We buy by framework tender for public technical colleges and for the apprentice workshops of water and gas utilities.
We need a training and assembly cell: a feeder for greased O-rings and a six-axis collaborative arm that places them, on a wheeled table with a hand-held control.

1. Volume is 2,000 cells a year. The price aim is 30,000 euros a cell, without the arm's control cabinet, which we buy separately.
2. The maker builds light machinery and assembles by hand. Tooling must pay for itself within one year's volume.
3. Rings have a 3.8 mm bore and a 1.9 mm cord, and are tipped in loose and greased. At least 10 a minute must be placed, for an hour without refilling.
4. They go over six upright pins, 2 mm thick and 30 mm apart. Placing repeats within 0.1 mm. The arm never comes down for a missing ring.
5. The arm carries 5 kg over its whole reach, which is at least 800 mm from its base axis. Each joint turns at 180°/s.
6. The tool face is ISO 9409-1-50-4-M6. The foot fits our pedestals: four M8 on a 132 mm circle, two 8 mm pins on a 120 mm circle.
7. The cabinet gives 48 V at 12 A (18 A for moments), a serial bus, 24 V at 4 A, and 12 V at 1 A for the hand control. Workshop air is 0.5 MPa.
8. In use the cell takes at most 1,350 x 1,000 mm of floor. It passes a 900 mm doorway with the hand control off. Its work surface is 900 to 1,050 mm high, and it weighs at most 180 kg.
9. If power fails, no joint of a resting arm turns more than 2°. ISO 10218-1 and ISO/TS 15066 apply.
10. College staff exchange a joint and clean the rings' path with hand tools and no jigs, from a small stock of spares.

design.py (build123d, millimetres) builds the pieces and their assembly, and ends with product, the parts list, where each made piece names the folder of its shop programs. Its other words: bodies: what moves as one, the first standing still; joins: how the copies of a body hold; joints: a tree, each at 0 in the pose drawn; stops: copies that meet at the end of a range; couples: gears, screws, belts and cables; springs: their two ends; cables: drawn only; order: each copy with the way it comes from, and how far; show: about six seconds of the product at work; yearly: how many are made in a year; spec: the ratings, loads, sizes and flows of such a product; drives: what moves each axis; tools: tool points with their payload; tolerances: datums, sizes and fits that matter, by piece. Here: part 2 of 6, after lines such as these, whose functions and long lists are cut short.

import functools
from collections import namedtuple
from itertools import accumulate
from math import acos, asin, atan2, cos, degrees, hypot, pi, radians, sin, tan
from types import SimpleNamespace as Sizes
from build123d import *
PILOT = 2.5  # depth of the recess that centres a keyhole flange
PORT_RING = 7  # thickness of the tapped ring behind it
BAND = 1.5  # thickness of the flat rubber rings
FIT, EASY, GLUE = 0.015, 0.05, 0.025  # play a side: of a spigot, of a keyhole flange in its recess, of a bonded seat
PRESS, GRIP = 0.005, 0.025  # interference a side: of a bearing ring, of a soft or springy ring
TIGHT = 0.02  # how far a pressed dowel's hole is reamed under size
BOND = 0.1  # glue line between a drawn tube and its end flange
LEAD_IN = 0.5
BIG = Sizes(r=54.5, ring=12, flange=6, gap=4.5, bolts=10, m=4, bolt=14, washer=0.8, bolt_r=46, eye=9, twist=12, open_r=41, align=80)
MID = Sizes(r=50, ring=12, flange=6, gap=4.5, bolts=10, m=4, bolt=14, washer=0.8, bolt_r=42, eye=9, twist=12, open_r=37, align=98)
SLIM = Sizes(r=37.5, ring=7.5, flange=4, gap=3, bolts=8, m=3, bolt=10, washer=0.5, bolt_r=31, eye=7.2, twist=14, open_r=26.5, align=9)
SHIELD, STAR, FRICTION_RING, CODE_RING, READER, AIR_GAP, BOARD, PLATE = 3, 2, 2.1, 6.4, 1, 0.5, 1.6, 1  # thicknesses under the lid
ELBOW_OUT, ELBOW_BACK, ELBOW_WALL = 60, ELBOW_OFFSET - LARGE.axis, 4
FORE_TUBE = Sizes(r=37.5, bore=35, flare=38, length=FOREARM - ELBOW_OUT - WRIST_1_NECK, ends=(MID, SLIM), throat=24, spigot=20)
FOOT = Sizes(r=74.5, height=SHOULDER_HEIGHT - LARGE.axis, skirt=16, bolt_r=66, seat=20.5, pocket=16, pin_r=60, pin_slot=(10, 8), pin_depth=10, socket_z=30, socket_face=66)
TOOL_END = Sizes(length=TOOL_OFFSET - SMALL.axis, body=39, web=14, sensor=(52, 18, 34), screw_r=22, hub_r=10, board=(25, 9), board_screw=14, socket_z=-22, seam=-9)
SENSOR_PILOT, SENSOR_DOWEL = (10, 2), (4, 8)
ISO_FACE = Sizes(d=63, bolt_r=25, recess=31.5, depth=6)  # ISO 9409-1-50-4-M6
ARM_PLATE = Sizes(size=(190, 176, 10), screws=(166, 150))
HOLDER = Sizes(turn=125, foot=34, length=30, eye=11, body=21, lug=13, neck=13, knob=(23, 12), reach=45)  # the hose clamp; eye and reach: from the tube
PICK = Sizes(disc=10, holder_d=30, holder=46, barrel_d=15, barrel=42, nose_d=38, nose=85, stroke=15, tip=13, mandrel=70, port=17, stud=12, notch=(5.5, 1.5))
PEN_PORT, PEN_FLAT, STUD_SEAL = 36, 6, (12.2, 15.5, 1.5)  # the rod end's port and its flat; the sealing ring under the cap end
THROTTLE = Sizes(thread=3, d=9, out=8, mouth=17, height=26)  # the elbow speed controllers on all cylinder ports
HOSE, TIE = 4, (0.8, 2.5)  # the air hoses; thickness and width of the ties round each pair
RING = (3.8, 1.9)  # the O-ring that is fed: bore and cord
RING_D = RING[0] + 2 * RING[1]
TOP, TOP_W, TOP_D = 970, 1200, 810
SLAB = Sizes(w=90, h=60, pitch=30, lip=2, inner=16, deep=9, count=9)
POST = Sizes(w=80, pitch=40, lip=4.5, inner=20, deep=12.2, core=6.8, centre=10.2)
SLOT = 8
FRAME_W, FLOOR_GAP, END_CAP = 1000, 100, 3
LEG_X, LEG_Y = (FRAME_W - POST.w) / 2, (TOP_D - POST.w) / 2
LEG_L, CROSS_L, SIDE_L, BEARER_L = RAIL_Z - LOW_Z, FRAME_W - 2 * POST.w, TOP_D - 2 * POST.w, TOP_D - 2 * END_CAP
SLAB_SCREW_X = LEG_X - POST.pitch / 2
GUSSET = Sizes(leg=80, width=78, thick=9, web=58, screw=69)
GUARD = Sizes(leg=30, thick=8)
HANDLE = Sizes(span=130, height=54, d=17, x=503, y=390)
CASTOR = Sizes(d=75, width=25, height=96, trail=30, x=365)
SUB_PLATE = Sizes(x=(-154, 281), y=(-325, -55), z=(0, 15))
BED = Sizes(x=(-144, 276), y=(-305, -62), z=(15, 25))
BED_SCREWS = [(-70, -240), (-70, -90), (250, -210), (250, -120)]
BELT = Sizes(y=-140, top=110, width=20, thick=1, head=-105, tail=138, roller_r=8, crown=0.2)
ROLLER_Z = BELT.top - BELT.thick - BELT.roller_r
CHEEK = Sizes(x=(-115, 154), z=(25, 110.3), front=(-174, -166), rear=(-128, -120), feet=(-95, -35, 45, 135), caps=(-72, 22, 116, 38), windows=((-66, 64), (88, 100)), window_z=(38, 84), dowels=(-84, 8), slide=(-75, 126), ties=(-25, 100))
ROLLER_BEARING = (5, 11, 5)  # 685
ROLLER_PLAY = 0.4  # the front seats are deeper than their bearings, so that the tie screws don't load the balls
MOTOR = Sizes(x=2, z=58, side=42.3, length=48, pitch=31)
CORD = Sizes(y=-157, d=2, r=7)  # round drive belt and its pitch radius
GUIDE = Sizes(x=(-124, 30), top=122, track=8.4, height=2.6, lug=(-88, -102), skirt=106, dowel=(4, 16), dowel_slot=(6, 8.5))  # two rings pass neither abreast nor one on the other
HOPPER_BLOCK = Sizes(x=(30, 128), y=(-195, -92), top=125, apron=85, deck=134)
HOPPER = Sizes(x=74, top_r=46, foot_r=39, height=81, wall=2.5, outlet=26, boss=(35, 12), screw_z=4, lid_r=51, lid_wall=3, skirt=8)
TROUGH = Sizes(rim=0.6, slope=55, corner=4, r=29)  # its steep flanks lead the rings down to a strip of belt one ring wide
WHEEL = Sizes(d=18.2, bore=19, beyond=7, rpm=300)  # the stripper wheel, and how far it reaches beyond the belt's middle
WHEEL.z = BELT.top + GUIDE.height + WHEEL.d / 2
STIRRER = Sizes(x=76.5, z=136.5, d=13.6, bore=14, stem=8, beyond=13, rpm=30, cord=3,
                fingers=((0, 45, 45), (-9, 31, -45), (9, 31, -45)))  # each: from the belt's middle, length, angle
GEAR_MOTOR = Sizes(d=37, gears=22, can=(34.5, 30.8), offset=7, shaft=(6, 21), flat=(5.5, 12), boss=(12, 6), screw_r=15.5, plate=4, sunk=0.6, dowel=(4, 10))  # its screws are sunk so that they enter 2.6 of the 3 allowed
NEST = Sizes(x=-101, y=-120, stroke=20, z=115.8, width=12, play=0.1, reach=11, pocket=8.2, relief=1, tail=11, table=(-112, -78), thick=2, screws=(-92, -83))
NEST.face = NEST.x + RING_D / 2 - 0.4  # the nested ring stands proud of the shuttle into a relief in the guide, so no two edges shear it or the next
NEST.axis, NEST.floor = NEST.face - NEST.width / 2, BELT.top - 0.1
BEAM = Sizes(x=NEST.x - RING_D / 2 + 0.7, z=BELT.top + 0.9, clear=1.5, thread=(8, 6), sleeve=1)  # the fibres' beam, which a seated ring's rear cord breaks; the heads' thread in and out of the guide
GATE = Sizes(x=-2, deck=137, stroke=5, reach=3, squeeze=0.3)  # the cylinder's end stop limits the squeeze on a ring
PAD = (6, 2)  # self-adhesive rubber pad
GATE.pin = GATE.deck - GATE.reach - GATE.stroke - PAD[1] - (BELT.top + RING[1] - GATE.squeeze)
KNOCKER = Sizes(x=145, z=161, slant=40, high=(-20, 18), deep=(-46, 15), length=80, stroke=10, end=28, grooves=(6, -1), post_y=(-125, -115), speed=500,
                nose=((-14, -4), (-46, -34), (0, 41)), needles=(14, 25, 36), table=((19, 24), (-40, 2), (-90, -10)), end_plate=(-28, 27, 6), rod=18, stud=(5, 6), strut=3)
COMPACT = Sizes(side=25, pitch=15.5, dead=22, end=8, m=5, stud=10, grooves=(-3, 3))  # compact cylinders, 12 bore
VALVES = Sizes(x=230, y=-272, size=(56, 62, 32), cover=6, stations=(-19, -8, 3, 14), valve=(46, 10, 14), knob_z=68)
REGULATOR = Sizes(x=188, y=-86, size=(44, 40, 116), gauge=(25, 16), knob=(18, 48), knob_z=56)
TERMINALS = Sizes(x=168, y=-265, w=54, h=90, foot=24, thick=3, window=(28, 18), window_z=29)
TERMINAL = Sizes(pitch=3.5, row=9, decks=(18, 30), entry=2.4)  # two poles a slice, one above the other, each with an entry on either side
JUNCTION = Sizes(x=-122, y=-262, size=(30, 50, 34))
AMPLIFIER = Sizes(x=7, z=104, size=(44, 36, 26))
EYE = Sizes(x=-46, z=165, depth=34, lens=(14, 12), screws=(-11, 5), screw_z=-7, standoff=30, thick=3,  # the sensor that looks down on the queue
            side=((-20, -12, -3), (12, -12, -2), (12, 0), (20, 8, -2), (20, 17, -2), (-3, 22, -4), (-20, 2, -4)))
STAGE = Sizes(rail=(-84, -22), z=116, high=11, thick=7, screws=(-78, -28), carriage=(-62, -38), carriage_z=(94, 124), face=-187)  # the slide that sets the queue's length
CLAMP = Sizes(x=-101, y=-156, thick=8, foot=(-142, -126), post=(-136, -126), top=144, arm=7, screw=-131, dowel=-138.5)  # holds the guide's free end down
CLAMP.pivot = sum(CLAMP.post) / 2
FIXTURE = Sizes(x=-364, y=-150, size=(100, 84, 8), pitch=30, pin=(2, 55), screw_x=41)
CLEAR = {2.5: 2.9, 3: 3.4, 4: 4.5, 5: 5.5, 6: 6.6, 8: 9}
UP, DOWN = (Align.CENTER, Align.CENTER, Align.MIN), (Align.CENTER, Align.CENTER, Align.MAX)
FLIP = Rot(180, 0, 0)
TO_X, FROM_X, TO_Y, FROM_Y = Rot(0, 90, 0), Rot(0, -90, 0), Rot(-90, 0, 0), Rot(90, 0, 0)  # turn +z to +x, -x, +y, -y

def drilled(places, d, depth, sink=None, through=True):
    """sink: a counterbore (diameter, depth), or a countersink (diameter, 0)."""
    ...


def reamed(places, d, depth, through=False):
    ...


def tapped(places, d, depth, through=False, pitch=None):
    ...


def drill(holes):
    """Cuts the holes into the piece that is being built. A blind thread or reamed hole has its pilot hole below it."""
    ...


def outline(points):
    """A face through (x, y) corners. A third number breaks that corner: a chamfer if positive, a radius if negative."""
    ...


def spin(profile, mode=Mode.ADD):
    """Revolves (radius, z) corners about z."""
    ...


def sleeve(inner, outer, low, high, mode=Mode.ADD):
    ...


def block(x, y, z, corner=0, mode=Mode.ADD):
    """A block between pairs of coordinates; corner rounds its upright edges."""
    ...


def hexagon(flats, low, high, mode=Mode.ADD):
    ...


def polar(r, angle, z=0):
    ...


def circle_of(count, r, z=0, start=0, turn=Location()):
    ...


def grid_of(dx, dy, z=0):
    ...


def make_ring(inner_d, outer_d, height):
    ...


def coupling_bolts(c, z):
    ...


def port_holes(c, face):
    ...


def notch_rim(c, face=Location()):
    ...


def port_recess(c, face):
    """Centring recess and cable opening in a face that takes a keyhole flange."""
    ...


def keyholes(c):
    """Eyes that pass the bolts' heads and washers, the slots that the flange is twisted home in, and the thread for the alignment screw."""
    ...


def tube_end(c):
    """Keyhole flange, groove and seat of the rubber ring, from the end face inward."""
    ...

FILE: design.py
def wrist_flange_profile():
    """The forearm's slim end flange, bonded into the tube by its spigot"""
    t, spigot, high = FORE_TUBE, FORE_TUBE.bore - BOND, SLIM.ring + FORE_TUBE.spigot
    return [(t.throat, -PILOT, LEAD_IN), *tube_end(SLIM), (spigot, SLIM.ring), (spigot, high, LEAD_IN), (spigot - 2.5, high), (spigot - 2.5, 11), (t.throat, 11)]


def make_tube_flange(profile, c):
    with BuildPart() as flange:
        spin(profile)
        keyholes(c)
    return flange.part


def link_tube_sizes(tube):
    return 2 * tube.bore, 2 * tube.r, round(tube.length - sum(c.ring for c in tube.ends), 1)


def make_link_tube(tube):
    return make_ring(*link_tube_sizes(tube))


ELBOW_PORT = Pos(ELBOW_OUT, 0, -ELBOW_BACK) * TO_X


def elbow_bend(wall=0):
    """A quarter bend through seven round sections, from the joint's flange to the forearm's."""
    with BuildPart() as bend:
        for k in range(7):
            with BuildSketch(Pos(ELBOW_OUT, 0, 0) * Rot(0, -15 * k, 0) * Pos(-ELBOW_OUT + (ELBOW_OUT - ELBOW_BACK) * k / 6, 0, 0)):
                Circle(BIG.r - (BIG.r - MID.r) * (1 - cos(pi * k / 6)) / 2 - wall)
        loft()
        if wall:
            for face in (Location(), ELBOW_PORT):
                split(bisect_by=Plane(face).offset(-PILOT - PORT_RING), keep=Keep.BOTTOM)
    return bend.part


def elbow_holes():
    return [*port_holes(BIG, Location()), *port_holes(MID, ELBOW_PORT)]


def make_elbow():
    with BuildPart() as elbow:
        add(elbow_bend())
        add(elbow_bend(ELBOW_WALL), mode=Mode.SUBTRACT)
        port_recess(BIG, Location())
        port_recess(MID, ELBOW_PORT)
        drill(elbow_holes())
    return elbow.part


# ================================================================ tool end
TOOL_SOCKET = Pos(SLIM.r - 1, 0, TOOL_END.socket_z) * TO_X
FLANGE_GROOVE = (ISO_FACE.d / 2 - 0.7, 2 - TOOL_END.body, 4 - TOOL_END.body)  # for the O-ring
TOOL_FACE = Pos(0, 0, -TOOL_END.length) * FLIP


def sensor_housing_profile():
    pilot, t, mouth = SLIM.r - BAND, TOOL_END, ISO_FACE.d / 2 + 0.5
    return [(mouth, -t.body, 0.3), (SLIM.r, -t.body, 2.5), (SLIM.r, 0), (pilot, 0, 0.3), (pilot, -PILOT), (SLIM.open_r, -PILOT), (SLIM.open_r, -t.web), (6, -t.web), (6, -t.sensor[1]),
            (t.sensor[0] / 2 + FIT, -t.sensor[1]), (t.sensor[0] / 2 + FIT, -t.sensor[1] - 1), (mouth, -t.sensor[1] - 1)]


def tool_board_screws(z):
    return circle_of(2, TOOL_END.board_screw, z, 90)


def sensor_screws(z):
    return circle_of(6, TOOL_END.screw_r, z, 30)


RIM_DOWEL, HUB_DOWEL = polar(TOOL_END.screw_r, 180, -TOOL_END.sensor[1]), polar(TOOL_END.hub_r, 0, -TOOL_END.sensor[2])
SEAM_GROOVE = (SLIM.r - 0.3, TOOL_END.seam - 0.5, TOOL_END.seam)


def sensor_housing_holes():
    t = TOOL_END
    return [*tapped(coupling_bolts(SLIM, -PILOT), 3, 7), *drilled(sensor_screws(-t.web), CLEAR[4], t.sensor[1] - t.web),
            *tapped(tool_board_screws(-t.web), 3, t.sensor[1] - t.web, through=True), *tapped([TOOL_SOCKET], 8, 5, through=True, pitch=1),
            *reamed([RIM_DOWEL * Pos(0, 0, t.sensor[1] - t.web)], SENSOR_DOWEL[0] - TIGHT, t.sensor[1] - t.web, through=True)]


def make_sensor_housing():
    with BuildPart() as housing:
        spin(sensor_housing_profile())
        sleeve(SEAM_GROOVE[0], SLIM.r, *SEAM_GROOVE[1:], Mode.SUBTRACT)
        with Locations(TOOL_SOCKET):
            Cylinder(6, 3, align=UP, mode=Mode.SUBTRACT)
        notch_rim(SLIM)
        drill(sensor_housing_holes())
    return housing.part


def hub_screws(z):
    return circle_of(4, TOOL_END.hub_r, z, 45)


def make_force_sensor():
    """A rim and a hub joined by three gauged spokes"""
    d, high, low = TOOL_END.sensor
    with BuildPart() as sensor:
        spin([(18, -high), (d / 2, -high, 0.4), (d / 2, 1 - low), (18, 1 - low)])
        sleeve(3, 14.5, -low, 8 - low)
        with Locations(*circle_of(3, 16, 2 - low, 60)):
            Box(6, 6, 6, align=UP)
        block((17, d), (-2.5, 2.5), (-high - 9, -high), mode=Mode.SUBTRACT)  # way for the tool socket's lead
        drill([*drilled(sensor_screws(-high), 4, 8, through=False), *drilled(hub_screws(8 - low), CLEAR[4], 8),
               *drilled([Pos(0, 0, -low) * FLIP], SENSOR_PILOT[0], SENSOR_PILOT[1] + 0.5, through=False)])
        with BuildSketch(HUB_DOWEL, RIM_DOWEL * FLIP):  # the pilot centres the tool flange, and the housing's recess the rim; the dowels only clock them
            SlotOverall(SENSOR_DOWEL[0] + 1, SENSOR_DOWEL[0])
        extrude(amount=SENSOR_DOWEL[1] / 2 + 0.5, mode=Mode.SUBTRACT)
    return sensor.part


def tool_flange_profile():
    r, face, back, pilot = ISO_FACE.d / 2, -TOOL_END.length, -TOOL_END.sensor[2], SENSOR_PILOT[0] / 2 - FIT
    return [(0, face + ISO_FACE.depth), (ISO_FACE.recess / 2, face + ISO_FACE.depth), (ISO_FACE.recess / 2, face, LEAD_IN), (r, face, 0.8), (r, back, LEAD_IN),
            (pilot, back), (pilot, back + SENSOR_PILOT[1], LEAD_IN), (0, back + SENSOR_PILOT[1])]


def iso_bolts(z=0):
    return circle_of(4, ISO_FACE.bolt_r, z, 45)


def tool_flange_holes():
    thick = TOOL_END.length - TOOL_END.sensor[2]
    return [*tapped([TOOL_FACE * p for p in iso_bolts()], 6, 8.5), *reamed([TOOL_FACE * Pos(ISO_FACE.bolt_r, 0)], 6, 6),
            *tapped(hub_screws(-TOOL_END.sensor[2]), 4, thick - ISO_FACE.depth, through=True), *reamed([HUB_DOWEL], SENSOR_DOWEL[0] - TIGHT, SENSOR_DOWEL[1] / 2)]


def make_tool_flange():
    with BuildPart() as flange:
        spin(tool_flange_profile())
        sleeve(FLANGE_GROOVE[0], ISO_FACE.d, *FLANGE_GROOVE[1:], Mode.SUBTRACT)
        drill(tool_flange_holes())
    return flange.part


def make_tool_board():
    with BuildPart() as board:
        Cylinder(TOOL_END.board[0], BOARD, align=UP)
        drill(drilled(tool_board_screws(BOARD), 3.2, BOARD))
    return board.part


def make_round_socket(thread, length, collar, height, poles):
    """A panel connector: threaded tail, hexagon, and a shell with a keyway and its contacts."""
    with BuildPart() as socket:
        Cylinder(thread / 2, length, align=DOWN)
        hexagon(collar, 0, height / 4)
        Cylinder(thread / 2, height, align=UP)
        with Locations(*circle_of(poles, thread / 4, height)):
            Cylinder(thread / 16, height / 2, align=DOWN, mode=Mode.SUBTRACT)
        block((0.4 * thread, thread), (-0.6, 0.6), (height / 2, height), mode=Mode.SUBTRACT)
    return socket.part


# ================================================================ pick tool
AIR_SIDE = Rot(0, 0, 155)  # the air ports face the back


def adapter_profile():
    spigot = ISO_FACE.recess / 2 - EASY  # with play enough for the pin to enter too
    return [(0, -4), (spigot, -4, LEAD_IN), (spigot, 0), (ISO_FACE.d / 2, 0, 0.3), (ISO_FACE.d / 2, PICK.disc, 1), (PICK.holder_d / 2, PICK.disc), (PICK.holder_d / 2, PICK.holder, 1.5), (0, PICK.holder)]


TOOL_PORTS = [AIR_SIDE * Pos(PICK.holder_d / 2 - 1, 0, PICK.port) * TO_X, AIR_SIDE * Pos(PEN_FLAT, 0, PICK.holder + PEN_PORT) * TO_X]  # mandrel out, mandrel in


def adapter_holes():
    end = Pos(0, 0, PICK.holder)
    return [*drilled(iso_bolts(PICK.disc), CLEAR[6], PICK.disc, (10.5, 5)), *reamed([Pos(ISO_FACE.bolt_r, 0, PICK.disc)], 6 - TIGHT, PICK.disc, through=True),
            *drilled([end], STUD_SEAL[1] + 0.5, STUD_SEAL[2], through=False), *tapped([end], 12, PICK.stud + 2, pitch=1.25), *drilled([end], 4, PICK.holder - PICK.port + 3, through=False),
            *tapped(TOOL_PORTS[:1], 5, 5.5), *drilled(TOOL_PORTS[:1], 3, PICK.holder_d / 2 - 1, through=False)]


def make_adapter():
    with BuildPart() as adapter:
        spin(adapter_profile())
        with Locations(TOOL_PORTS[0]):
            Cylinder(5.5, 3, align=UP, mode=Mode.SUBTRACT)
        drill(adapter_holes())
    return adapter.part


def make_pen_cylinder():
    """Air reaches the cap end through the rear stud, and the rod end by the port in the front cover and a gallery round the rod."""
    r, gallery, port_at = PICK.barrel_d / 2, PEN_FLAT - THROTTLE.thread, Pos(0, 0, -PICK.holder) * TOOL_PORTS[1]
    with BuildPart() as barrel:
        spin([(1.5, -PICK.stud), (6, -PICK.stud), (6, 0), (r, 0), (r, PICK.barrel), (6, PICK.barrel), (6, PICK.barrel + PICK.stud), (2.05, PICK.barrel + PICK.stud), (2.05, PEN_PORT + 3),
              (gallery, PEN_PORT + 3), (gallery, 32), (5, 32), (5, 26 - PICK.stroke), (1.5, 26 - PICK.stroke)])
        with Locations(port_at):
            Box(10, PICK.barrel_d, 3, align=UP, mode=Mode.SUBTRACT)
        drill([*drilled([port_at], 5, THROTTLE.thread, through=False), *drilled([port_at], 3, PEN_FLAT, through=False)])
    return barrel.part


MANDREL_Z = PICK.nose + PICK.tip - PICK.mandrel  # from the nose's upper face


def make_pen_rod():
    with BuildPart() as rod:
        sleeve(0, 4.95, 26, 32)
        sleeve(0, 2, 32, PICK.barrel + MANDREL_Z + 7)
    return rod.part


def nose_profile():
    r = PICK.nose_d / 2
    return [(0, 0), (r, 0, 1.5), (r, PICK.nose - 12), (6, PICK.nose), (0, PICK.nose)]


NOSE_SCREW = polar(PICK.nose_d / 2, -35, 7) * TO_X  # locks the nose on the cylinder's thread


def nose_holes():
    return [*tapped([FLIP], 12, PICK.stud + 2, pitch=1.25), *drilled([FLIP], 8, PICK.nose - 9, through=False), *drilled([Pos(0, 0, PICK.nose)], 4.2, 9),
            *tapped([NOSE_SCREW], 4, PICK.nose_d / 2 - 5.5, through=True)]


def make_nose():
    with BuildPart() as nose:  # its tip strips the ring off as the mandrel draws back
        spin(nose_profile())
        drill(nose_holes())
        with Locations((0, 0, PICK.nose)):  # the notch leaves two pads, too small for a greased ring to cling to
            Box(PICK.nose_d, *PICK.notch, align=DOWN, mode=Mode.SUBTRACT)
    return nose.part


def mandrel_profile():
    r = RING[0] / 2 + 0.15  # stretches the ring by twice the tolerance of its bore
    return [(0, 0), (3.5, 0, LEAD_IN), (3.5, PICK.mandrel - PICK.tip - 10, LEAD_IN), (r, PICK.mandrel - PICK.tip - 10), (r, PICK.mandrel, -0.5), (0, PICK.mandrel)]


def mandrel_holes():
    """It is hollow, and carries the ring down over a pin of the fixture"""
    return [*tapped([FLIP], 4, 8.5), *drilled([FLIP], 3.3, 41, through=False), *drilled([Pos(0, 0, PICK.mandrel)], FIXTURE.pin[0] + 0.6, PICK.mandrel - 40, through=False)]


def make_mandrel():
    with BuildPart() as mandrel:
        spin(mandrel_profile())
        drill(mandrel_holes())
    return mandrel.part


THROTTLE_MOUTH = Pos(THROTTLE.mouth, 0, THROTTLE.out) * TO_X


def make_speed_controller():
    """Its needle throttles both ways, so it also tames the first stroke after the valves have vented. The body swivels on the stud; the needle's seat is left out"""
    t, shoulder = THROTTLE, THROTTLE.out + 5
    with BuildPart() as controller:
        spin([(0, -t.thread), (2.5, -t.thread), (2.5, 2.5), (t.d / 2, 2.5), (t.d / 2, shoulder, 0.5), (1.5, shoulder), (1.5, t.height - 4), (2.5, t.height - 4), (2.5, t.height, 0.4), (0, t.height)])
        hexagon(8, 0, 2.5)
        hexagon(8, shoulder, shoulder + 3)
        hexagon(6, shoulder + 3, shoulder + 5)  # the needle's lock nut
        with Locations(THROTTLE_MOUTH):
            Cylinder(3.9, t.mouth, align=DOWN)
        drill([*drilled([THROTTLE_MOUTH], 2.5, t.mouth + 1.5, (HOSE, 10), through=False), *drilled([Pos(0, 0, -t.thread) * FLIP], 2.4, t.thread + t.out, through=False)])
    return controller.part


def make_bundle_tie():
    (thick, width), r = TIE, HOSE + 0.1
    with BuildPart() as tie:
        sleeve(r, r + thick, -width / 2, width / 2)
        block((-2, 2), (r + thick / 4, r + 4), (-width / 2 - thick, width / 2 + thick), 0.5)
    return tie.part


def make_hose_holder():
    """A saddle strapped to the forearm, with a hinged eye for the two hoses and the lobed knob that closes it."""
    h, r = HOLDER, FORE_TUBE.r
    with BuildPart() as holder:
        extrude(outline([(r - 8, -h.foot / 2), (r, -h.foot / 2, -2), (r + h.eye, -8), (r + h.eye, 8), (r, h.foot / 2, -2), (r - 8, h.foot / 2)]), h.length / 2, both=True)
        with BuildSketch(Plane.XZ):
            with Locations((r + h.eye, 0)):
                Circle(h.lug)
                with Locations((3, -h.lug), (3, h.lug)):  # hinge and latch
                    Circle(5)
        extrude(amount=h.body / 2, both=True)
        with Locations(Pos(r + h.eye, 0) * TO_X):
            Cylinder(h.neck / 2 + 2, h.lug + 3, align=UP)
            Cylinder(h.neck / 2, h.reach - h.eye - 1, align=UP)
        add(Pos(r + h.reach - h.knob[1], 0) * TO_X * make_knob(*h.knob, 5))
        sleeve(r - 1, r + 1.2, -3, 3)
        sleeve(0, r, -h.length, h.length, Mode.SUBTRACT)
        with Locations((r + h.eye, 0, 0)):
            Cylinder(5, h.foot, rotation=(90, 0, 0), mode=Mode.SUBTRACT)
    return holder.part


def make_knob(d, height, flutes):
    with BuildPart() as knob:
        spin([(0, 0), (d / 2, 0), (d / 2, height, d / 12), (0, height)])
        with Locations(*circle_of(flutes, d / 2 + 0.5 * d / flutes, 0, 180 / flutes)):
            Cylinder(d / flutes, height, align=UP, mode=Mode.SUBTRACT)
    return knob.part


def make_o_ring(bore, cord):
    with BuildPart() as ring:
        Torus((bore + cord) / 2, cord / 2)
    return ring.part


@functools.cache
def make_screw(standard, d, length):
    cap = {3: 5.5, 4: 7, 5: 8.5, 6: 10, 8: 13, 12: 18}.get(d, 5.5)
    with BuildPart() as screw:
        spin([(0, 0), (d / 2, 0), (d / 2, -length, (0.4 if standard == "TAPPING" else 0.1) * d), (0, -length)])
        if standard == "ISO4762":
            spin([(0, 0), (cap / 2, 0), (cap / 2, d, 0.1 * d), (0, d)])
            hexagon(0.8 * d, 0.45 * d, d, Mode.SUBTRACT)
        elif standard == "ISO4017":
            hexagon(cap, 0, 0.8 * d - 0.4)
        elif standard == "ISO10642":
            spin([(0, 0), (1.12 * d, 0), (d / 2, -0.62 * d), (0, -0.62 * d)])
            hexagon(0.65 * d, -0.44 * d, 0, Mode.SUBTRACT)
        elif standard == "ISO4026":
            hexagon(d / 2, -d / 2, 0, Mode.SUBTRACT)
        else:  # button and pan heads
            high = (0.83 if standard == "TAPPING" else 0.55) * d
            spin([(0, 0), (0.95 * d, 0), (0.95 * d, high, -0.45 * d), (0, high)])
            hexagon(0.65 * d, high - 0.35 * d, d, Mode.SUBTRACT)
    return screw.part


# ================================================================ stand
def slotted_outline(w, h, p):
    """The corners of a profile with T-slots at its pitch on all four sides."""
    points, flank = [], p.deep - (p.inner - SLOT - 1) / 2
    half = [(SLOT / 2, 0), (SLOT / 2, p.lip), (p.inner / 2, p.lip), (p.inner / 2, flank), (SLOT / 2 + 0.5, p.deep)]
    for k, (side, out) in enumerate(((w, h), (h, w)) * 2):
        count = round(side / p.pitch)
        edge = [(1.5 - side / 2, 0)]
        for middle in ((n - (count - 1) / 2) * p.pitch for n in range(count)):
            edge += [(middle - u, v) for u, v in half] + [(middle + u, v) for u, v in reversed(half)]
        turned = [complex(u, v - out / 2) * 1j ** k for u, v in edge + [(side / 2 - 1.5, 0)]]
        points += [(c.real, c.imag) for c in turned]
    return points


def post_section():
    voids = [[(7.5, 37), (-7.5, 37), (-7.5, 32), (-11.5, 27.5), (-11.5, 15), (-5.5, 9), (5.5, 9), (11.5, 15), (11.5, 27.5), (7.5, 32)], [(32.5, 32.5), (37.5, 32.5), (37.5, 37.5), (32.5, 37.5)]]
    with BuildSketch() as section:
        add(outline(slotted_outline(POST.w, POST.w, POST)))
        add([Rot(0, 0, 90 * k) * outline(v) for v in voids for k in range(4)], mode=Mode.SUBTRACT)
        Circle(POST.centre / 2, mode=Mode.SUBTRACT)
        with Locations(*grid_of(POST.pitch, POST.pitch)):
            Circle(POST.core / 2, mode=Mode.SUBTRACT)
    return section.sketch


def slab_section():
    upper = [(33, 18.5), (22, 18.5), (19.5, 23), (19.5, 27.5), (10.5, 27.5), (10.5, 23), (7, 18.5)]
    void = outline(upper + [(x, -y) for x, y in reversed(upper)])
    with BuildSketch() as section:
        add(outline(slotted_outline(SLAB.w, SLAB.h, SLAB)))
        add([void, Rot(0, 0, 180) * void], mode=Mode.SUBTRACT)
        Rectangle(9, 30, mode=Mode.SUBTRACT)
    return section.sketch


def length_of(section, length, holes=()):
    with BuildPart() as bar:
        extrude(section, length / 2, both=True)
        if holes:
            drill(holes)
    return bar.part


CORES = (-POST.pitch / 2, POST.pitch / 2)
SLAB_SINK, BED_SINK = (10.5, 11), (10.5, 7)
SLAB_YS = [(k - SLAB.count // 2) * SLAB.w for k in range(SLAB.count)]


def leg_holes():
    return [*tapped([Pos(x, CORES[1], LEG_L / 2) for x in CORES], 8, 18), *tapped([Pos(0, 0, -LEG_L / 2) * FLIP], 12, 55)]


def make_leg():
    return length_of(post_section(), LEG_L, leg_holes())


def top_rail_holes():
    return tapped([Rot(0, turn, 0) * Pos(x, CORES[0], CROSS_L / 2) for x in CORES for turn in (0, 180)], 8, 18)


def make_top_rail():
    return length_of(post_section(), CROSS_L, top_rail_holes())


def bearer_bolts(down):
    """Mouths of the holes for the key. The bolts of legs and top rails have their heads in the slots opposite, on the solid lips."""
    if down:
        return [Pos(u, POST.w / 2, end * (LEG_Y + CORES[1])) * TO_Y for end in (-1, 1) for u in CORES]
    return [Pos(POST.w / 2, u, end * (LEG_Y + CORES[0])) * TO_X for end in (-1, 1) for u in CORES]


def bearer_holes():
    return drilled(bearer_bolts(True) + bearer_bolts(False), 7, POST.w)


def make_bearer():
    return length_of(post_section(), BEARER_L, bearer_holes())


def make_long_rail():
    return length_of(post_section(), CROSS_L)


def make_short_rail():
    return length_of(post_section(), SIDE_L)


def slab_holes():
    return drilled([Pos(0, SLAB.h / 2, end * SLAB_SCREW_X) * TO_Y for end in (-1, 1)], CLEAR[6], SLAB.h, SLAB_SINK)


def make_top_slab():
    return length_of(slab_section(), TOP_W, slab_holes())


def gusset_section():
    leg, t, web = GUSSET.leg, GUSSET.thick, GUSSET.web
    window = [(t + 3, t), (web - 7, t), ((web + t - 4) / 2, (web + t - 10) / 2)]
    with BuildSketch() as section:
        add(outline([(0, 0, 2), (leg, 0), (leg, t, -2), (web, t), (t, web), (t, leg, -2), (0, leg)]))
        add([outline([(x, y, -1.5) for x, y in window]), outline([(y, x, -1.5) for x, y in window])], mode=Mode.SUBTRACT)
    return section.sketch


def gusset_screws(upright):
    return [Pos(GUSSET.thick, GUSSET.screw, z) * TO_X if upright else Pos(GUSSET.screw, GUSSET.thick, z) * TO_Y for z in CORES]


def gusset_holes():
    return drilled(gusset_screws(False) + gusset_screws(True), CLEAR[8], GUSSET.thick)


def make_gusset():
    return length_of(gusset_section(), GUSSET.width, gusset_holes())


def guard_section():
    t, reach = GUARD.thick, GUARD.thick - GUARD.leg
    return outline([(0, 0), (0, reach), (t, reach, -4), (t, t, -14), (reach, t, -4), (reach, 0)])


def make_edge_guard():
    return length_of(guard_section(), TOP_D)


def make_end_cap():
    with BuildPart() as cap:
        block((-POST.w / 2, POST.w / 2), (-POST.w / 2, POST.w / 2), (0, END_CAP), 3)
        with Locations(*grid_of(POST.pitch, POST.pitch)):
            Cylinder(POST.core / 2 + 2 * GRIP, 6, align=DOWN)
    return cap.part


def make_slot_nut(m):
    with BuildPart() as nut:
        half = [(4.35, -6.4), (6.75, -4), (6.75, 0), (3.9, 0), (3.9, 1.2)]
        extrude(Plane.YZ * outline(half + [(-y, z) for y, z in reversed(half)]), 10, both=True)
        Hole(m / 2)
    return nut.part


def make_levelling_foot():
    with BuildPart() as foot:
        spin([(0, 0), (30, 0), (30, 4.4), (11, 21), (6, 21), (6, 128, 1), (0, 128)])
        hexagon(17, 21, 28)
    return foot.part


def make_nut(flats, d, height):
    with BuildPart() as nut:
        hexagon(flats, 0, height)
        Hole(d / 2)
    return nut.part


CASTOR_AXLE = Pos(CASTOR.trail, 0, CASTOR.d / 2 - CASTOR.height) * TO_Y


def make_castor_fork():
    axle = CASTOR.d / 2 - CASTOR.height
    with BuildPart() as fork:
        spin([(0, -14), (22, -14), (22, 0, 3), (4, 0), (4, 11), (0, 11)])
        for y in (-CASTOR.width / 2 - 4.5, CASTOR.width / 2 + 2):
            extrude(Plane.XZ.offset(y) * outline([(-14, -10), (CASTOR.trail - 6, axle - 10, -8), (CASTOR.trail + 14, axle - 6, -8), (14, -10)]), 2.5, dir=(0, -1, 0))
        with Locations(CASTOR_AXLE):
            Cylinder(4, CASTOR.width + 14)
    return fork.part


def make_castor_wheel():
    w, r = CASTOR.width / 2, CASTOR.d / 2
    with BuildPart() as wheel:
        spin([(4.05, -w), (10, -w), (12, 4 - w), (25, 4 - w), (27, -w), (r, -w, -5), (r, w, -5), (27, w), (25, w - 4), (12, w - 4), (10, w), (4.05, w)])
    return wheel.part


HANDLE_SCREWS = [Pos(end * HANDLE.span / 2, 0, 8) for end in (-1, 1)]


def make_handle():
    half, high = HANDLE.span / 2, HANDLE.height - HANDLE.d / 2
    with BuildPart() as handle:
        with BuildLine(Plane.XZ) as bow:
            FilletPolyline((-half - 4, -10), (-half + 20, high), (half - 20, high), (half + 4, -10), radius=26)
        with BuildSketch(Plane(bow.line @ 0, z_dir=bow.line % 0)):
            Circle(HANDLE.d / 2)
        sweep()
        split(bisect_by=Plane.XY)
        drill(drilled([p * Pos(0, 0, 45) for p in HANDLE_SCREWS], CLEAR[6], 53, (10.5, 45)))
    return handle.part


def arm_plate_holes():
    thick = ARM_PLATE.size[2]
    return [*tapped(circle_of(4, FOOT.bolt_r, thick, 45), 8, thick, through=True), *reamed(circle_of(2, FOOT.pin_r, thick), 8 - TIGHT, thick, through=True),
            *drilled(grid_of(*ARM_PLATE.screws, thick), CLEAR[8], thick)]


def make_arm_plate():
    with BuildPart() as plate:
        with BuildSketch():
            RectangleRounded(*ARM_PLATE.size[:2], 8)
        extrude(amount=ARM_PLATE.size[2])
        drill(arm_plate_holes())
    return plate.part


# ================================================================ feeder
def middle(pair):
    return sum(pair) / 2


CHEEK_YS = (middle(CHEEK.front), middle(CHEEK.rear))
MOTOR_AT = Pos(MOTOR.x, CHEEK.front[0], MOTOR.z) * TO_Y
AMPLIFIER_AT = Pos(AMPLIFIER.x, CHEEK.front[0], AMPLIFIER.z) * FROM_Y
EYE_AT = Pos(EYE.x, BELT.y, EYE.z) * FROM_Y
NEST_CYLINDER_AT = Pos(NEST.axis, CHEEK.front[0], NEST.z) * TO_Y * Rot(0, 0, -135)
GATE_CYLINDER_AT = Pos(GATE.x, BELT.y, GATE.deck) * FLIP
KNOCKER_AT = Pos(KNOCKER.x, BELT.y, KNOCKER.z) * Rot(0, KNOCKER.slant - 90, 0)
HOPPER_AT = Pos(HOPPER.x, BELT.y, HOPPER_BLOCK.deck)

WHEEL_AT = Pos(HOPPER.x - HOPPER.outlet, HOPPER_BLOCK.y[1] + GEAR_MOTOR.plate, WHEEL.z) * FROM_Y  # on the gear motor's face
STIRRER_AT = Pos(STIRRER.x, WHEEL_AT.position.Y, STIRRER.z) * FROM_Y * Rot(0, 0, 90)
GEAR_MOTORS = [Location(), WHEEL_AT.inverse() * STIRRER_AT]  # on the motor plate
VALVES_AT, REGULATOR_AT, JUNCTION_AT = (Pos(u.x, u.y, BED.z[1]) for u in (VALVES, REGULATOR, JUNCTION))
SHIELD_AT, TERMINALS_AT = Pos(TERMINALS.x, TERMINALS.y, BED.z[1]), Pos(TERMINALS.x, TERMINALS.y + TERMINALS.foot + 2 * TERMINAL.row + 2, BED.z[1])
PAIR = [Pos(-11, 0), Pos(11, 0)]  # the two fixing holes of a small bought unit
POST_FEET = [(x, middle(KNOCKER.post_y)) for x in (175, 210)]
UNDER_BED = [*((x, CHEEK_YS[0]) for x in CHEEK.feet), *POST_FEET, (CLAMP.screw, CLAMP.y),
             *(tuple((at * p).position)[:2] for at in (VALVES_AT, REGULATOR_AT, JUNCTION_AT, TERMINALS_AT) for p in PAIR)]
SINK_4 = (7.5, 4.5)
CAP_SCREWS = [(x, y) for x in CHEEK.caps for y in CHEEK_YS][:-1]  # the stripper wheel takes the place of the last
TRANSFER_SCREWS = [Pos(x, CHEEK_YS[1], NEST.floor) for x in NEST.screws]
GUIDE_DOWELS = [Pos(x, CHEEK_YS[0], CHEEK.z[1]) for x in CHEEK.dowels]
# Sender and receiver look at each other from just beyond the shuttle's two ends, so the one beam sees the nest at the belt and at the pick place.
FIBRES = [Pos(GUIDE.x[0], y, BEAM.z) * FROM_X * Rot(0, 0, turn) for y, turn in ((CHEEK.front[0] + NEST.reach - BEAM.clear, 90), (NEST.y + NEST.tail + BEAM.clear, -90))]
DIAGONAL = [Pos(side * COMPACT.pitch / 2, -side * COMPACT.pitch / 2) for side in (-1, 1)]
KNOCKER_SCREWS = [Pos(0, KNOCKER.deep[1], z) * TO_Y for z in (-48, -73)]
STRUT_SCREWS = [Pos(-15, KNOCKER.deep[0], z) * FROM_Y for z in (-22, -52)]
STRUT_FOOT = Pos(149, CHEEK.front[0], 103) * FROM_Y
STRUT_GAP = CHEEK.front[0] - BELT.y - KNOCKER.deep[0]
RAIL_SCREWS = [Pos(x, CHEEK.front[0], STAGE.z) * FROM_Y for x in STAGE.screws]
CLAMP_DOWEL, CLAMP_PIVOT = Pos(CLAMP.dowel, CLAMP.y, BED.z[1]), Pos(CLAMP.pivot, CLAMP.y, CLAMP.top)
SLIDE_Z = BELT.top - BELT.thick - 5


def make_sub_plate():
    with BuildPart() as plate:
        block(SUB_PLATE.x, SUB_PLATE.y, SUB_PLATE.z, 3)
        drill(sub_plate_holes())
    return plate.part


def sub_plate_holes():
    return drilled([Pos(x, y, SUB_PLATE.z[1]) for x, y in BED_SCREWS], CLEAR[6], SUB_PLATE.z[1])


def shield_screws(z):
    return [Pos(0, 15, z) * p for p in PAIR]


def bed_holes():
    thick = BED.z[1] - BED.z[0]
    return [*drilled([Pos(x, y, BED.z[1]) for x, y in BED_SCREWS], CLEAR[6], thick, BED_SINK), *drilled([Pos(x, y, BED.z[0]) * FLIP for x, y in UNDER_BED], CLEAR[4], thick, SINK_4),
            *tapped([SHIELD_AT * p for p in shield_screws(0)], 4, thick, through=True), *reamed([CLAMP_DOWEL], 3 - TIGHT, 5)]


def make_bed():
    with BuildPart() as bed:
        block(BED.x, BED.y, BED.z, 10)
        drill(bed_holes())
    return bed.part


def tie_screws(front):
    return [Pos(x, CHEEK.front[0], SLIDE_Z) * FROM_Y if front else Pos(x, CHEEK.rear[1], SLIDE_Z) * TO_Y for x in CHEEK.ties]


def inner_screws():
    """Screws of motor and amplifier, from between the cheeks."""
    thick = CHEEK.front[1] - CHEEK.front[0]
    return [*(MOTOR_AT * p for p in grid_of(MOTOR.pitch, MOTOR.pitch, thick)), *(AMPLIFIER_AT * AMPLIFIER_FIXING * Pos(0, 0, -thick) * p * FLIP for p in PAIR)]


def cheek_holes(front):
    span, inward = (CHEEK.front, TO_Y) if front else (CHEEK.rear, FROM_Y)
    y, thick = middle(span), span[1] - span[0]
    seats = [Pos(x, span[front], ROLLER_Z) * inward for x in (BELT.head, BELT.tail)]
    if front:
        own = [*drilled(inner_screws(), CLEAR[3], thick), *reamed([MOTOR_AT * Pos(0, 0, thick)], 22, thick, True), *tapped([Pos(x, y, CHEEK.z[0]) * FLIP for x in CHEEK.feet], 4, 8),
               *reamed(GUIDE_DOWELS, GUIDE.dowel[0] - TIGHT, GUIDE.dowel[1] / 2), *tapped([STRUT_FOOT], 4, thick, True)]
    else:
        own = tapped([p * Pos(0, 0, -NEST.thick) for p in TRANSFER_SCREWS], 3, 7)
    return [*tapped([Pos(x, y, CHEEK.z[1]) for x in CHEEK.caps], 4, 10),
            *reamed(seats, ROLLER_BEARING[1], ROLLER_BEARING[2] + ROLLER_PLAY * front), *drilled(seats, 8.5, thick), *drilled(tie_screws(front), CLEAR[4], thick, SINK_4), *own]


def cheek_window():
    with BuildSketch(Plane.XZ) as window:
        for x, width in CHEEK.windows:
            with Locations((x, middle(CHEEK.window_z))):
                RectangleRounded(width, CHEEK.window_z[1] - CHEEK.window_z[0], 10)
    return window.sketch


def make_cheek(front):
    """The front one is screwed to the bed. The rear one stands on it and comes off to the back, so belt and cord are changed in place."""
    span = CHEEK.front if front else CHEEK.rear
    with BuildPart() as cheek:
        block(CHEEK.x, span, CHEEK.z)
        if not front:  # seat of the transfer plate
            block((CHEEK.x[0], NEST.table[1] + 0.5), span, (NEST.floor - NEST.thick, CHEEK.z[1]), mode=Mode.SUBTRACT)
        extrude(cheek_window(), -span[0], mode=Mode.SUBTRACT)
        drill(cheek_holes(front))
    return cheek.part


def belt_slide_holes():
    return tapped([p * Pos(0, 0, CHEEK.front[0] - CHEEK.front[1]) for p in tie_screws(True) + tie_screws(False)], 4, 10)


def make_belt_slide():
    with BuildPart() as slide:  # carries the belt's upper run and ties the cheeks
        block(CHEEK.slide, (CHEEK.front[1], CHEEK.rear[0]), (SLIDE_Z - 5, SLIDE_Z + 5))
        drill(belt_slide_holes())
    return slide.part


ROLLER_L, CORD_Z = CHEEK.rear[0] - CHEEK.front[1], CORD.y - CHEEK.front[1]
CORD_GROOVE = (CORD.r - CORD.d / 2, CORD_Z - 0.6 * CORD.d, CORD_Z + 0.6 * CORD.d)


def from_far_end(points, length):
    return [(p[0], length - p[1], *p[2:]) for p in reversed(points)]


def roller_profile():
    journal, width = (ROLLER_BEARING[0] + PRESS) / 2, ROLLER_BEARING[2]
    r, centre = BELT.roller_r - BELT.crown, BELT.y - CHEEK.front[1]
    half = [(0, -width), (journal, -width, 0.3), (journal, 0), (3.3, 0), (3.3, 1), (r, 1, LEAD_IN)]
    crown = [(r, centre - 9), (BELT.roller_r, centre - 4), (BELT.roller_r, centre + 4), (r, centre + 9)]  # keeps the belt in line
    return half + crown + from_far_end(half, ROLLER_L)


def make_roller():
    with BuildPart() as roller:
        spin(roller_profile())
        sleeve(CORD_GROOVE[0], BELT.roller_r, *CORD_GROOVE[1:], Mode.SUBTRACT)
    return roller.part


PULLEY_SCREW = Pos(BELT.roller_r, 0, CORD_Z + 5) * TO_X


def pulley_profile():
    return [(0, CORD_Z - 4), (BELT.roller_r, CORD_Z - 4, LEAD_IN), (BELT.roller_r, CORD_Z + 9, LEAD_IN), (0, CORD_Z + 9)]


def pulley_holes():
    return [*reamed([Pos(0, 0, CORD_Z + 9)], 5, 13, through=True), *tapped([PULLEY_SCREW], 3, BELT.roller_r - 2, through=True)]


def make_pulley():
    with BuildPart() as pulley:
        spin(pulley_profile())
        sleeve(CORD_GROOVE[0], BELT.roller_r, *CORD_GROOVE[1:], Mode.SUBTRACT)
        drill(pulley_holes())
    return pulley.part


def make_belt():
    with BuildPart() as belt:
        with BuildSketch(Plane.XZ):
            SlotCenterToCenter(BELT.tail - BELT.head, 2 * (BELT.roller_r + BELT.thick))
            SlotCenterToCenter(BELT.tail - BELT.head, 2 * BELT.roller_r, mode=Mode.SUBTRACT)
        extrude(amount=BELT.width / 2, both=True)
    return belt.part


def make_drive_cord():
    with BuildPart() as cord:
        with BuildSketch(mode=Mode.PRIVATE) as loop:
            SlotCenterToCenter(hypot(MOTOR.x - BELT.head, MOTOR.z - ROLLER_Z), 2 * CORD.r)
        with BuildSketch(Plane(loop.wire() @ 0, z_dir=loop.wire() % 0)):
            Circle(CORD.d / 2)
        sweep(path=loop.wire())
    return cord.part


SIGHT_SLIT = (2.4, 1.3)  # the rod's thread lies midway between its roof and the shuttle's top
SHUTTLE_Y, SHUTTLE_TOP = CHEEK.front[0] + NEST.reach + NEST.stroke, 2 * NEST.z - CHEEK.z[1] - SIGHT_SLIT[1]
PICK_WINDOW = 16


def guide_holes():
    thick = GUIDE.top - CHEEK.z[1]
    return [*drilled([Pos(x, y, GUIDE.top) for x, y in CAP_SCREWS[:4]], CLEAR[4], thick), *reamed([GUIDE_DOWELS[0] * FLIP], GUIDE.dowel[0], thick, through=True),
            *drilled([Pos(GATE.x, BELT.y, GUIDE.top)], PAD[0] + 0.5, thick, (9, 6)),
            *tapped([GATE_CYLINDER_AT * p * Pos(0, 0, GATE.deck - GUIDE.top) * FLIP for p in DIAGONAL], 3, thick, through=True),
            *tapped([NEST_CYLINDER_AT * p * FLIP for p in DIAGONAL], 3, 9), *drilled([NEST_CYLINDER_AT * FLIP], 7, NEST.reach), *tapped(FIBRES, 3, 11, through=True),
            *tapped(RAIL_SCREWS, 3, 9)]


def guide_plan():
    (left, right), (lug_x, lug_y), front, rear = GUIDE.x, GUIDE.lug, CHEEK.front[0], CHEEK.rear[1]
    return Pos(0, 0, CHEEK.z[1]) * outline([(left, front), (right, front), (right, rear), (lug_x, rear, -7), (lug_x, lug_y, -3), (left, lug_y, -3)])


def track(start, end):
    with BuildSketch(Pos((start + end) / 2, BELT.y, BELT.top)) as lane:
        RectangleRounded(end - start, GUIDE.track, 3.5)
    return lane.sketch


def shuttle_channel(relief=0):
    left, right, front = NEST.face - NEST.width - NEST.play, NEST.face + (relief or NEST.play), CHEEK.front[0] + NEST.reach - 3
    return Pos(0, 0, BELT.top) * outline([(left, front, -3.5), (right, front, -3.5), (right, GUIDE.lug[1] + 5), (left, GUIDE.lug[1] + 5)])


def fibre_grooves():
    span = CHEEK.x[0] - 0.5, BEAM.x + 3
    with BuildSketch(*[Pos(middle(span), p.position.Y, BELT.top) for p in FIBRES]) as grooves:
        SlotOverall(span[1] - span[0], 4.6)
    return grooves.sketch


def make_fibre_head():
    """The slanted tip of its sleeve turns the light to +x; it is aimed by its thread and locked by a nut"""
    (inside, outside), r, reach = BEAM.thread, BEAM.sleeve / 2, BEAM.x - GUIDE.x[0]
    with BuildPart() as head:
        spin([(0, -reach - 1), (r, -reach - 1), (r, -inside), (1.5, -inside, 0.3), (1.5, outside, 0.3), (0, outside)])
        split(bisect_by=Plane((0, 0, -reach), z_dir=(1, 0, 1)))
    return head.part


def guide_slit():
    with BuildSketch(Pos(EYE.x, BELT.y, BELT.top)) as slit:
        SlotOverall(66, 4.6)
    return slit.sketch


def guide_dowel_slot():
    """One dowel locates the guide beside the nest; the other only lines it up, in this slot"""
    with BuildSketch(GUIDE_DOWELS[1]) as slot:
        SlotOverall(GUIDE.dowel_slot[0], GUIDE.dowel[0])
    return slot.sketch


def make_guide():
    """Its tunnel keeps the rings in a single file up to the shuttle's covered channel; the slit shows the queue. It lifts off its two dowels for cleaning."""
    with BuildPart() as guide:
        extrude(guide_plan(), GUIDE.top - CHEEK.z[1], dir=(0, 0, 1))
        extrude(guide_plan(), CHEEK.z[1] - GUIDE.skirt, dir=(0, 0, -1))
        block((CHEEK.x[0] - 1, GUIDE.x[1]), (CHEEK.front[0], GUIDE.lug[1]), (GUIDE.skirt, CHEEK.z[1]), mode=Mode.SUBTRACT)  # leaves a skirt for the fibre heads
        for low in (track(NEST.axis, GUIDE.x[1] + 5), shuttle_channel(NEST.relief), fibre_grooves()):
            extrude(low, GUIDE.height, dir=(0, 0, 1), mode=Mode.SUBTRACT)
        extrude(shuttle_channel(), SHUTTLE_TOP + NEST.play - BELT.top, dir=(0, 0, 1), mode=Mode.SUBTRACT)
        extrude(guide_slit(), GUIDE.top - BELT.top, mode=Mode.SUBTRACT)
        extrude(guide_dowel_slot(), GUIDE.dowel_slot[1], mode=Mode.SUBTRACT)
        drill(guide_holes() + drilled([Pos(NEST.x, NEST.y, GUIDE.top)], PICK_WINDOW, GUIDE.top - CHEEK.z[1]))
    return guide.part


HOPPER_SCREW = Pos(0, -HOPPER.foot_r - 1, HOPPER.screw_z) * FROM_Y
WHEEL_END = WHEEL_AT.position.Y - BELT.y + WHEEL.beyond
STIRRER_MIDDLE = WHEEL_AT.position.Y - BELT.y
STIRRER_NECK = STIRRER_MIDDLE - 17
MOTOR_PLATE_SCREWS = [Pos(x, -5) * FLIP for x in (24, 56)]
MOTOR_PLATE_DOWELS = [Pos(x, -6.5) * FLIP for x in (-13, 42)]
GEAR_MOTOR_THREADS = [Pos(0, -GEAR_MOTOR.offset) * p for p in circle_of(6, GEAR_MOTOR.screw_r, 0, 30)]
GEAR_MOTOR_SCREWS = GEAR_MOTOR_THREADS[::2]


def hopper_block_holes():
    b, rear = HOPPER_BLOCK, WHEEL_AT * Pos(0, 0, GEAR_MOTOR.plate)
    return [*drilled([Pos(x, y, b.deck) for x, y in CAP_SCREWS[4:]], CLEAR[4], b.deck - CHEEK.z[1], (SINK_4[0], b.deck - GUIDE.top)),
            *reamed([rear * FLIP], WHEEL.bore, WHEEL_END - GEAR_MOTOR.plate), *tapped([rear * p for p in MOTOR_PLATE_SCREWS], 4, 8.5),
            *reamed([rear * p for p in MOTOR_PLATE_DOWELS], GEAR_MOTOR.dowel[0] - TIGHT, GEAR_MOTOR.dowel[1] - GEAR_MOTOR.plate),
            *tapped([HOPPER_AT * Pos(0, -HOPPER.boss[0], HOPPER.screw_z) * FROM_Y], 4, 7.5),
            *reamed([STIRRER_AT * Pos(0, 0, GEAR_MOTOR.plate) * FLIP], STIRRER.bore, STIRRER_NECK - GEAR_MOTOR.plate + 1)]


def trough_core():
    """The trough's section across the belt, less its corner radius"""
    t, edge, high = TROUGH, GUIDE.track / 2, HOPPER_BLOCK.deck + HOPPER.boss[1] - BELT.top + 2 * TROUGH.corner
    slope = tan(radians(t.slope))
    half = [(HOPPER.outlet, t.rim + (HOPPER.outlet - edge) * slope), (HOPPER.outlet, high)]
    with BuildSketch() as section:
        add(outline([(0, t.rim - edge * slope), *half, *((-y, z) for y, z in reversed(half))]))
        offset(amount=-t.corner)
    return section.sketch


def hopper_trough():
    with BuildPart() as trough:
        extrude(Pos(HOPPER.x, BELT.y, BELT.top) * (Plane.YZ * trough_core()), HOPPER.outlet - TROUGH.corner, both=True)
        with BuildSketch(HOPPER_AT):  # keeps its corners inside the boss
            RegularPolygon(TROUGH.r - TROUGH.corner, 4, major_radius=False)
        extrude(amount=HOPPER.height, both=True, mode=Mode.INTERSECT)
        offset(amount=TROUGH.corner)
    return trough.part


def hopper_outlet():
    return track(HOPPER_BLOCK.x[0] - 5, HOPPER.x + HOPPER.outlet + 4)


def outlet_relief():
    """Takes off the knife edge between the wheel's bore and the outlet's roof"""
    with BuildSketch(Pos(WHEEL_AT.position.X - 1.5, BELT.y, BELT.top)) as relief:
        RectangleRounded(10, GUIDE.track, 1.7)
    return relief.sketch


DECK_Y = BELT.y - HOPPER.foot_r - 0.5


def make_hopper_block():
    b = HOPPER_BLOCK
    with BuildPart() as base:
        block(b.x, b.y, (CHEEK.z[1], b.top))
        block(b.x, (b.y[0], CHEEK.front[0] - 1), (b.apron, CHEEK.z[1]))
        block(b.x, (DECK_Y, b.y[1]), (b.top, b.deck))  # the deck covers the stripper wheel
        with Locations(HOPPER_AT):
            Cylinder(*HOPPER.boss, align=UP)
        add(hopper_trough(), mode=Mode.SUBTRACT)
        extrude(hopper_outlet(), GUIDE.height, mode=Mode.SUBTRACT)
        extrude(outlet_relief(), 2 * GUIDE.height, mode=Mode.SUBTRACT)
        drill(hopper_block_holes())
    return base.part


WHEEL_SCREW = Pos(0, WHEEL.d / 2, GEAR_MOTOR.shaft[1] - GEAR_MOTOR.flat[1] / 2) * TO_Y


def stripper_wheel_profile():
    low = GEAR_MOTOR.boss[1] + 1
    return [(0, low), (WHEEL.d / 2, low, LEAD_IN), (WHEEL.d / 2, WHEEL_END, 0.3), (0, WHEEL_END)]


def stripper_wheel_holes():
    """The shaft's end stops on the bore's floor."""
    low, (d, end) = GEAR_MOTOR.boss[1] + 1, GEAR_MOTOR.shaft
    return [*reamed([Pos(0, 0, low) * FLIP], d, end - low), *tapped([WHEEL_SCREW], 4, WHEEL.d / 2 - 2.5, through=True)]


def make_stripper_wheel():
    """It turns against the belt and rolls back every ring that stands, leans or lies on another; one that lies flat passes under.
    The trough's end wall stands square on it as a wiper. The wheel is round, so their gap stays at a fifth of the cord and draws no ring in"""
    with BuildPart() as wheel:
        spin(stripper_wheel_profile())
        drill(stripper_wheel_holes())
    return wheel.part


STIRRER_SCREW = Pos(0, STIRRER.d / 2, GEAR_MOTOR.shaft[1] - GEAR_MOTOR.flat[1] / 2) * TO_Y
FINGERS = [Rot(0, 0, angle) * Pos(0, 0, STIRRER_MIDDLE + aside) * TO_X for aside, _, angle in STIRRER.fingers]


def stirrer_profile():
    s, low, end = STIRRER, GEAR_MOTOR.boss[1] + 1, STIRRER_MIDDLE + STIRRER.beyond
    return [(0, low), (s.d / 2, low, LEAD_IN), (s.d / 2, STIRRER_NECK, 1), (s.stem / 2, STIRRER_NECK, -1), (s.stem / 2, end, 1), (0, end)]


def stirrer_holes():
    low, (d, end) = GEAR_MOTOR.boss[1] + 1, GEAR_MOTOR.shaft
    return [*reamed([Pos(0, 0, low) * FLIP], d, end - low), *tapped([STIRRER_SCREW], 4, STIRRER.d / 2 - 2.5, through=True),
            *drilled([p * Pos(0, 0, STIRRER.stem / 2) for p in FINGERS], STIRRER.cord, STIRRER.stem)]


def make_stirrer():
    """Its soft fingers rake 13 up into the hopper's throat, where a bridge would stand, wipe down the flanks and drop the rings 4 above the belt"""
    with BuildPart() as stirrer:
        spin(stirrer_profile())
        drill(stirrer_holes())
    return stirrer.part


def make_finger(length):
    with BuildPart() as finger:  # drawn into its hole stretched, so that it grips
        Cylinder(STIRRER.cord / 2 + GRIP, length)
    return finger.part


def make_gear_motor():
    g = GEAR_MOTOR
    with BuildPart() as motor:
        with Locations((0, -g.offset)):
            Cylinder(g.d / 2, 3, align=DOWN)
            Cylinder(g.d / 2 - 0.3, g.gears, align=DOWN)
            with Locations((0, 0, 1 - g.gears)):
                Cylinder(g.d / 2, 1, align=DOWN)
            Cylinder(g.can[0] / 2, g.gears + g.can[1], align=DOWN)
        fillet(motor.edges().filter_by(GeomType.CIRCLE).group_by(Axis.Z)[0], 2)
        with Locations(*GEAR_MOTOR_THREADS):
            Cylinder(1.5, 3, align=DOWN, mode=Mode.SUBTRACT)
        Cylinder(g.boss[0] / 2, g.boss[1], align=UP)
        Cylinder(g.shaft[0] / 2 + 0.03, 2 * g.boss[1], mode=Mode.SUBTRACT)
        with Locations((0, -g.offset, -g.gears - g.can[1])):
            Cylinder(5, 2.5, align=DOWN)  # rear bearing
            with Locations((-11, 0), (11, 0)):
                Box(0.5, 3, 6, align=DOWN)  # terminals
    return motor.part


def make_gear_motor_shaft():
    (d, end), (over, length), low = GEAR_MOTOR.shaft, GEAR_MOTOR.flat, 0.1 - GEAR_MOTOR.boss[1]
    with BuildPart() as shaft:
        spin([(0, low), (d / 2, low), (d / 2, end, 0.5), (0, end)])
        block((-d, d), (over - d / 2, d), (end - length, end), mode=Mode.SUBTRACT)
    return shaft.part


def motor_plate_plan():
    return outline([(-20, -27, -8), (20, -27, -8), (28, -12, -4), (63, -12, -4), (63, 35, -10), (16, 35, -10), (8, 13, -4), (-20, 13, -4)])


def motor_plate_slot():
    with BuildSketch(Pos(MOTOR_PLATE_DOWELS[1].position)) as slot:
        SlotOverall(GEAR_MOTOR.dowel[0] + 2, GEAR_MOTOR.dowel[0])
    return slot.sketch


def motor_plate_holes():
    """The motors' bosses, a dowel in a hole and one in a slot centre wheel and stirrer in their bores."""
    g = GEAR_MOTOR
    screws, dowels = ([Pos(p.position.X, p.position.Y, g.plate) for p in places] for places in (MOTOR_PLATE_SCREWS, MOTOR_PLATE_DOWELS))
    motors = [motor * Pos(0, 0, g.plate) for motor in GEAR_MOTORS]
    return [*drilled([motor * p for motor in motors for p in GEAR_MOTOR_SCREWS], CLEAR[3], g.plate, (6.72 + 2 * g.sunk, 0)), *drilled(screws, CLEAR[4], g.plate),
            *reamed(motors, g.boss[0], g.plate, through=True), *reamed(dowels[:1], g.dowel[0], g.plate, through=True)]


def make_motor_plate():
    with BuildPart() as plate:
        extrude(motor_plate_plan(), GEAR_MOTOR.plate, dir=(0, 0, 1))
        extrude(motor_plate_slot(), GEAR_MOTOR.plate, mode=Mode.SUBTRACT)
        drill(motor_plate_holes())
    return plate.part


def hopper_profile():
    h, knee, seat, deep = HOPPER, 56, HOPPER.boss[0] + 0.1, HOPPER.boss[1] + 0.2
    return [(h.outlet, deep), (seat, deep), (seat, 0, 0.8), (h.foot_r, 0), (h.top_r, h.height - 15), (h.top_r, h.height, LEAD_IN), (h.top_r - h.wall, h.height), (h.top_r - h.wall, h.height - 15),
            (h.foot_r + (h.top_r - h.foot_r) * knee / (h.height - 15) - h.wall, knee), (h.outlet, deep + 2)]


def hopper_holes():
    return drilled([HOPPER_SCREW], 4.1, HOPPER.foot_r + 1 - HOPPER.boss[0])


HOPPER_NOTCH = ((STIRRER.x - HOPPER.x - STIRRER.bore / 2 - 0.5, STIRRER.x - HOPPER.x + STIRRER.bore / 2 + 0.5), (HOPPER.outlet, HOPPER.top_r),
                (0, STIRRER.z - HOPPER_BLOCK.deck + STIRRER.bore / 2 + 0.5))  # it straddles the stirrer


def make_hopper():
    with BuildPart() as hopper:  # it lifts off the block's boss once the thumb screw is out
        spin(hopper_profile())
        block(*HOPPER_NOTCH, mode=Mode.SUBTRACT)
        drill(hopper_holes())
    return hopper.part


def make_thumb_screw(length):
    with BuildPart() as screw:  # DIN 464, without its knurl
        spin([(0, -length), (2, -length, 0.4), (2, 0), (4, 0), (4, 6), (8, 6, 0.4), (8, 9.5, 0.4), (0, 9.5)])
    return screw.part


def hopper_lid_body():
    h = HOPPER
    with BuildPart() as body:
        spin([(0, -h.skirt), (h.lid_r, -h.skirt), (h.lid_r - 0.3, h.lid_wall, -h.lid_wall), (0, h.lid_wall)])
    return body.part


def hopper_lid_room():
    """Inside the skirt stands a ring that centres the lid in the hopper's mouth"""
    h, ring, skirt = HOPPER, HOPPER.top_r - HOPPER.wall - 0.3, HOPPER.lid_r - HOPPER.wall
    with BuildPart() as room:
        spin([(0, -h.skirt), (skirt, -h.skirt), (skirt - 0.3, 0, -1), (ring, 0), (ring - 0.3, -4), (ring - 1.6, -4), (ring - 1.9, 0, -0.8), (0, 0)])
    return room.part


def make_hopper_lid():
    with BuildPart() as lid:
        add(hopper_lid_body())
        add(hopper_lid_room(), mode=Mode.SUBTRACT)
    return lid.part


NEST_TOP, NEST_WINDOW = BELT.top + 5, 14


def shuttle_holes():
    return tapped([Pos(NEST.axis, SHUTTLE_Y, NEST.z) * FROM_Y], COMPACT.m, COMPACT.stud + 1.5)


def shuttle_plan():
    """The nest takes one ring; its mouth flares wider than the track."""
    n, back, left, end = NEST, NEST.x - RING_D / 2, NEST.face - NEST.width, NEST.y + NEST.tail
    half = [(n.face, GUIDE.track / 2 + 0.7), (n.face - 2, n.pocket / 2), (back, n.pocket / 2, -3.5)]
    nest = [(p[0], n.y - p[1], *p[2:]) for p in half] + [(p[0], n.y + p[1], *p[2:]) for p in reversed(half)]
    return Pos(0, 0, CHEEK.z[1]) * outline([(left, SHUTTLE_Y, -3), (n.face, SHUTTLE_Y, -1.5), *nest, (n.face, end, -3), (left, end, -3)])


def sight_slit():
    """The beam's way along the shuttle's underside, through the back of the nest"""
    left = NEST.x - RING_D / 2
    right, (near, far) = left + SIGHT_SLIT[0], (p.position.Y for p in FIBRES)
    return Pos(0, 0, CHEEK.z[1]) * outline([(left, near), (right, near), (right, far), (left, far)])


def make_shuttle():
    """It has no floor: the belt itself carries the ring into the nest, and the stroke sweeps it onto the transfer plate"""
    n = NEST
    with BuildPart() as shuttle:
        extrude(shuttle_plan(), SHUTTLE_TOP - CHEEK.z[1], dir=(0, 0, 1))
        block((n.face - n.width, n.face), (n.y - NEST_WINDOW / 2, n.y + NEST_WINDOW / 2), (NEST_TOP, SHUTTLE_TOP), mode=Mode.SUBTRACT)
        extrude(sight_slit(), SIGHT_SLIT[1], dir=(0, 0, 1), mode=Mode.SUBTRACT)
        drill(shuttle_holes())
    return shuttle.part


def transfer_plate_plan():
    near, far = CHEEK.rear[0] - 0.8, NEST.y + NEST.tail + 1
    with BuildSketch() as plan:
        with Locations((middle(NEST.table), (near + far) / 2)):
            RectangleRounded(NEST.table[1] - NEST.table[0], far - near, 1)
        with Locations((NEST.x, NEST.y)):  # for the mandrel's tip
            Circle(2.4, mode=Mode.SUBTRACT)
    return plan.sketch


def transfer_plate_holes():
    return drilled(TRANSFER_SCREWS, CLEAR[3], NEST.thick, (6.72, 0))


def make_transfer_plate():
    with BuildPart() as plate:  # beside the belt and 0.1 lower; the ring is picked from it
        extrude(Plane.XY.offset(NEST.floor) * transfer_plate_plan(), -NEST.thick)
        drill(transfer_plate_holes())
    return plate.part


def riser_holes():
    return [*drilled([p * FLIP for p in DIAGONAL], CLEAR[3], GATE.deck - GUIDE.top), *drilled([FLIP], 9, GATE.deck - GUIDE.top)]


def make_gate_riser():
    with BuildPart() as riser:
        with BuildSketch():
            RectangleRounded(COMPACT.side, COMPACT.side, 3)
        extrude(amount=GATE.deck - GUIDE.top)
        drill(riser_holes())
    return riser.part


def gate_pin_profile():
    return [(0, 0), (4, 0, 0.3), (4, GATE.pin - 3.4, LEAD_IN), (PAD[0] / 2, GATE.pin - 3.4), (PAD[0] / 2, GATE.pin), (0, GATE.pin)]


def gate_pin_holes():
    return tapped([FLIP], COMPACT.m, COMPACT.stud + 1.2)


def make_gate_pin():
    with BuildPart() as pin:  # its rubber pad comes down flat on the rings, wherever they lie, and holds the queue back
        spin(gate_pin_profile())
        drill(gate_pin_holes())
    return pin.part


def knocker_post_holes():
    thick = KNOCKER.post_y[1] - KNOCKER.post_y[0]
    return [*tapped([Pos(x, y, BED.z[1]) * FLIP for x, y in POST_FEET], 4, 8), *drilled([KNOCKER_AT * p * Pos(0, 0, thick) for p in KNOCKER_SCREWS], CLEAR[4], thick)]


def make_knocker_post():
    left, right = POST_FEET[0][0] - 10, POST_FEET[1][0] + 10
    with BuildPart() as post:
        extrude(Plane.XZ.offset(-KNOCKER.post_y[0]) * outline([(left, BED.z[1]), (right, BED.z[1]), (right, 116, -8), (left, 162, -8)]), KNOCKER.post_y[1] - KNOCKER.post_y[0], dir=(0, 1, 0))
        drill(knocker_post_holes())
    return post.part


def upright(points, y, thick):
    """A plate through (x, z) corners, from y toward the back."""
    extrude(Plane.XZ.offset(-y) * outline(points), thick, dir=(0, 1, 0))


def strut_holes():
    return drilled([p * Pos(0, 0, KNOCKER.strut) for p in (*(KNOCKER_AT * p for p in STRUT_SCREWS), STRUT_FOOT * Pos(0, 0, STRUT_GAP))], CLEAR[4], KNOCKER.strut)
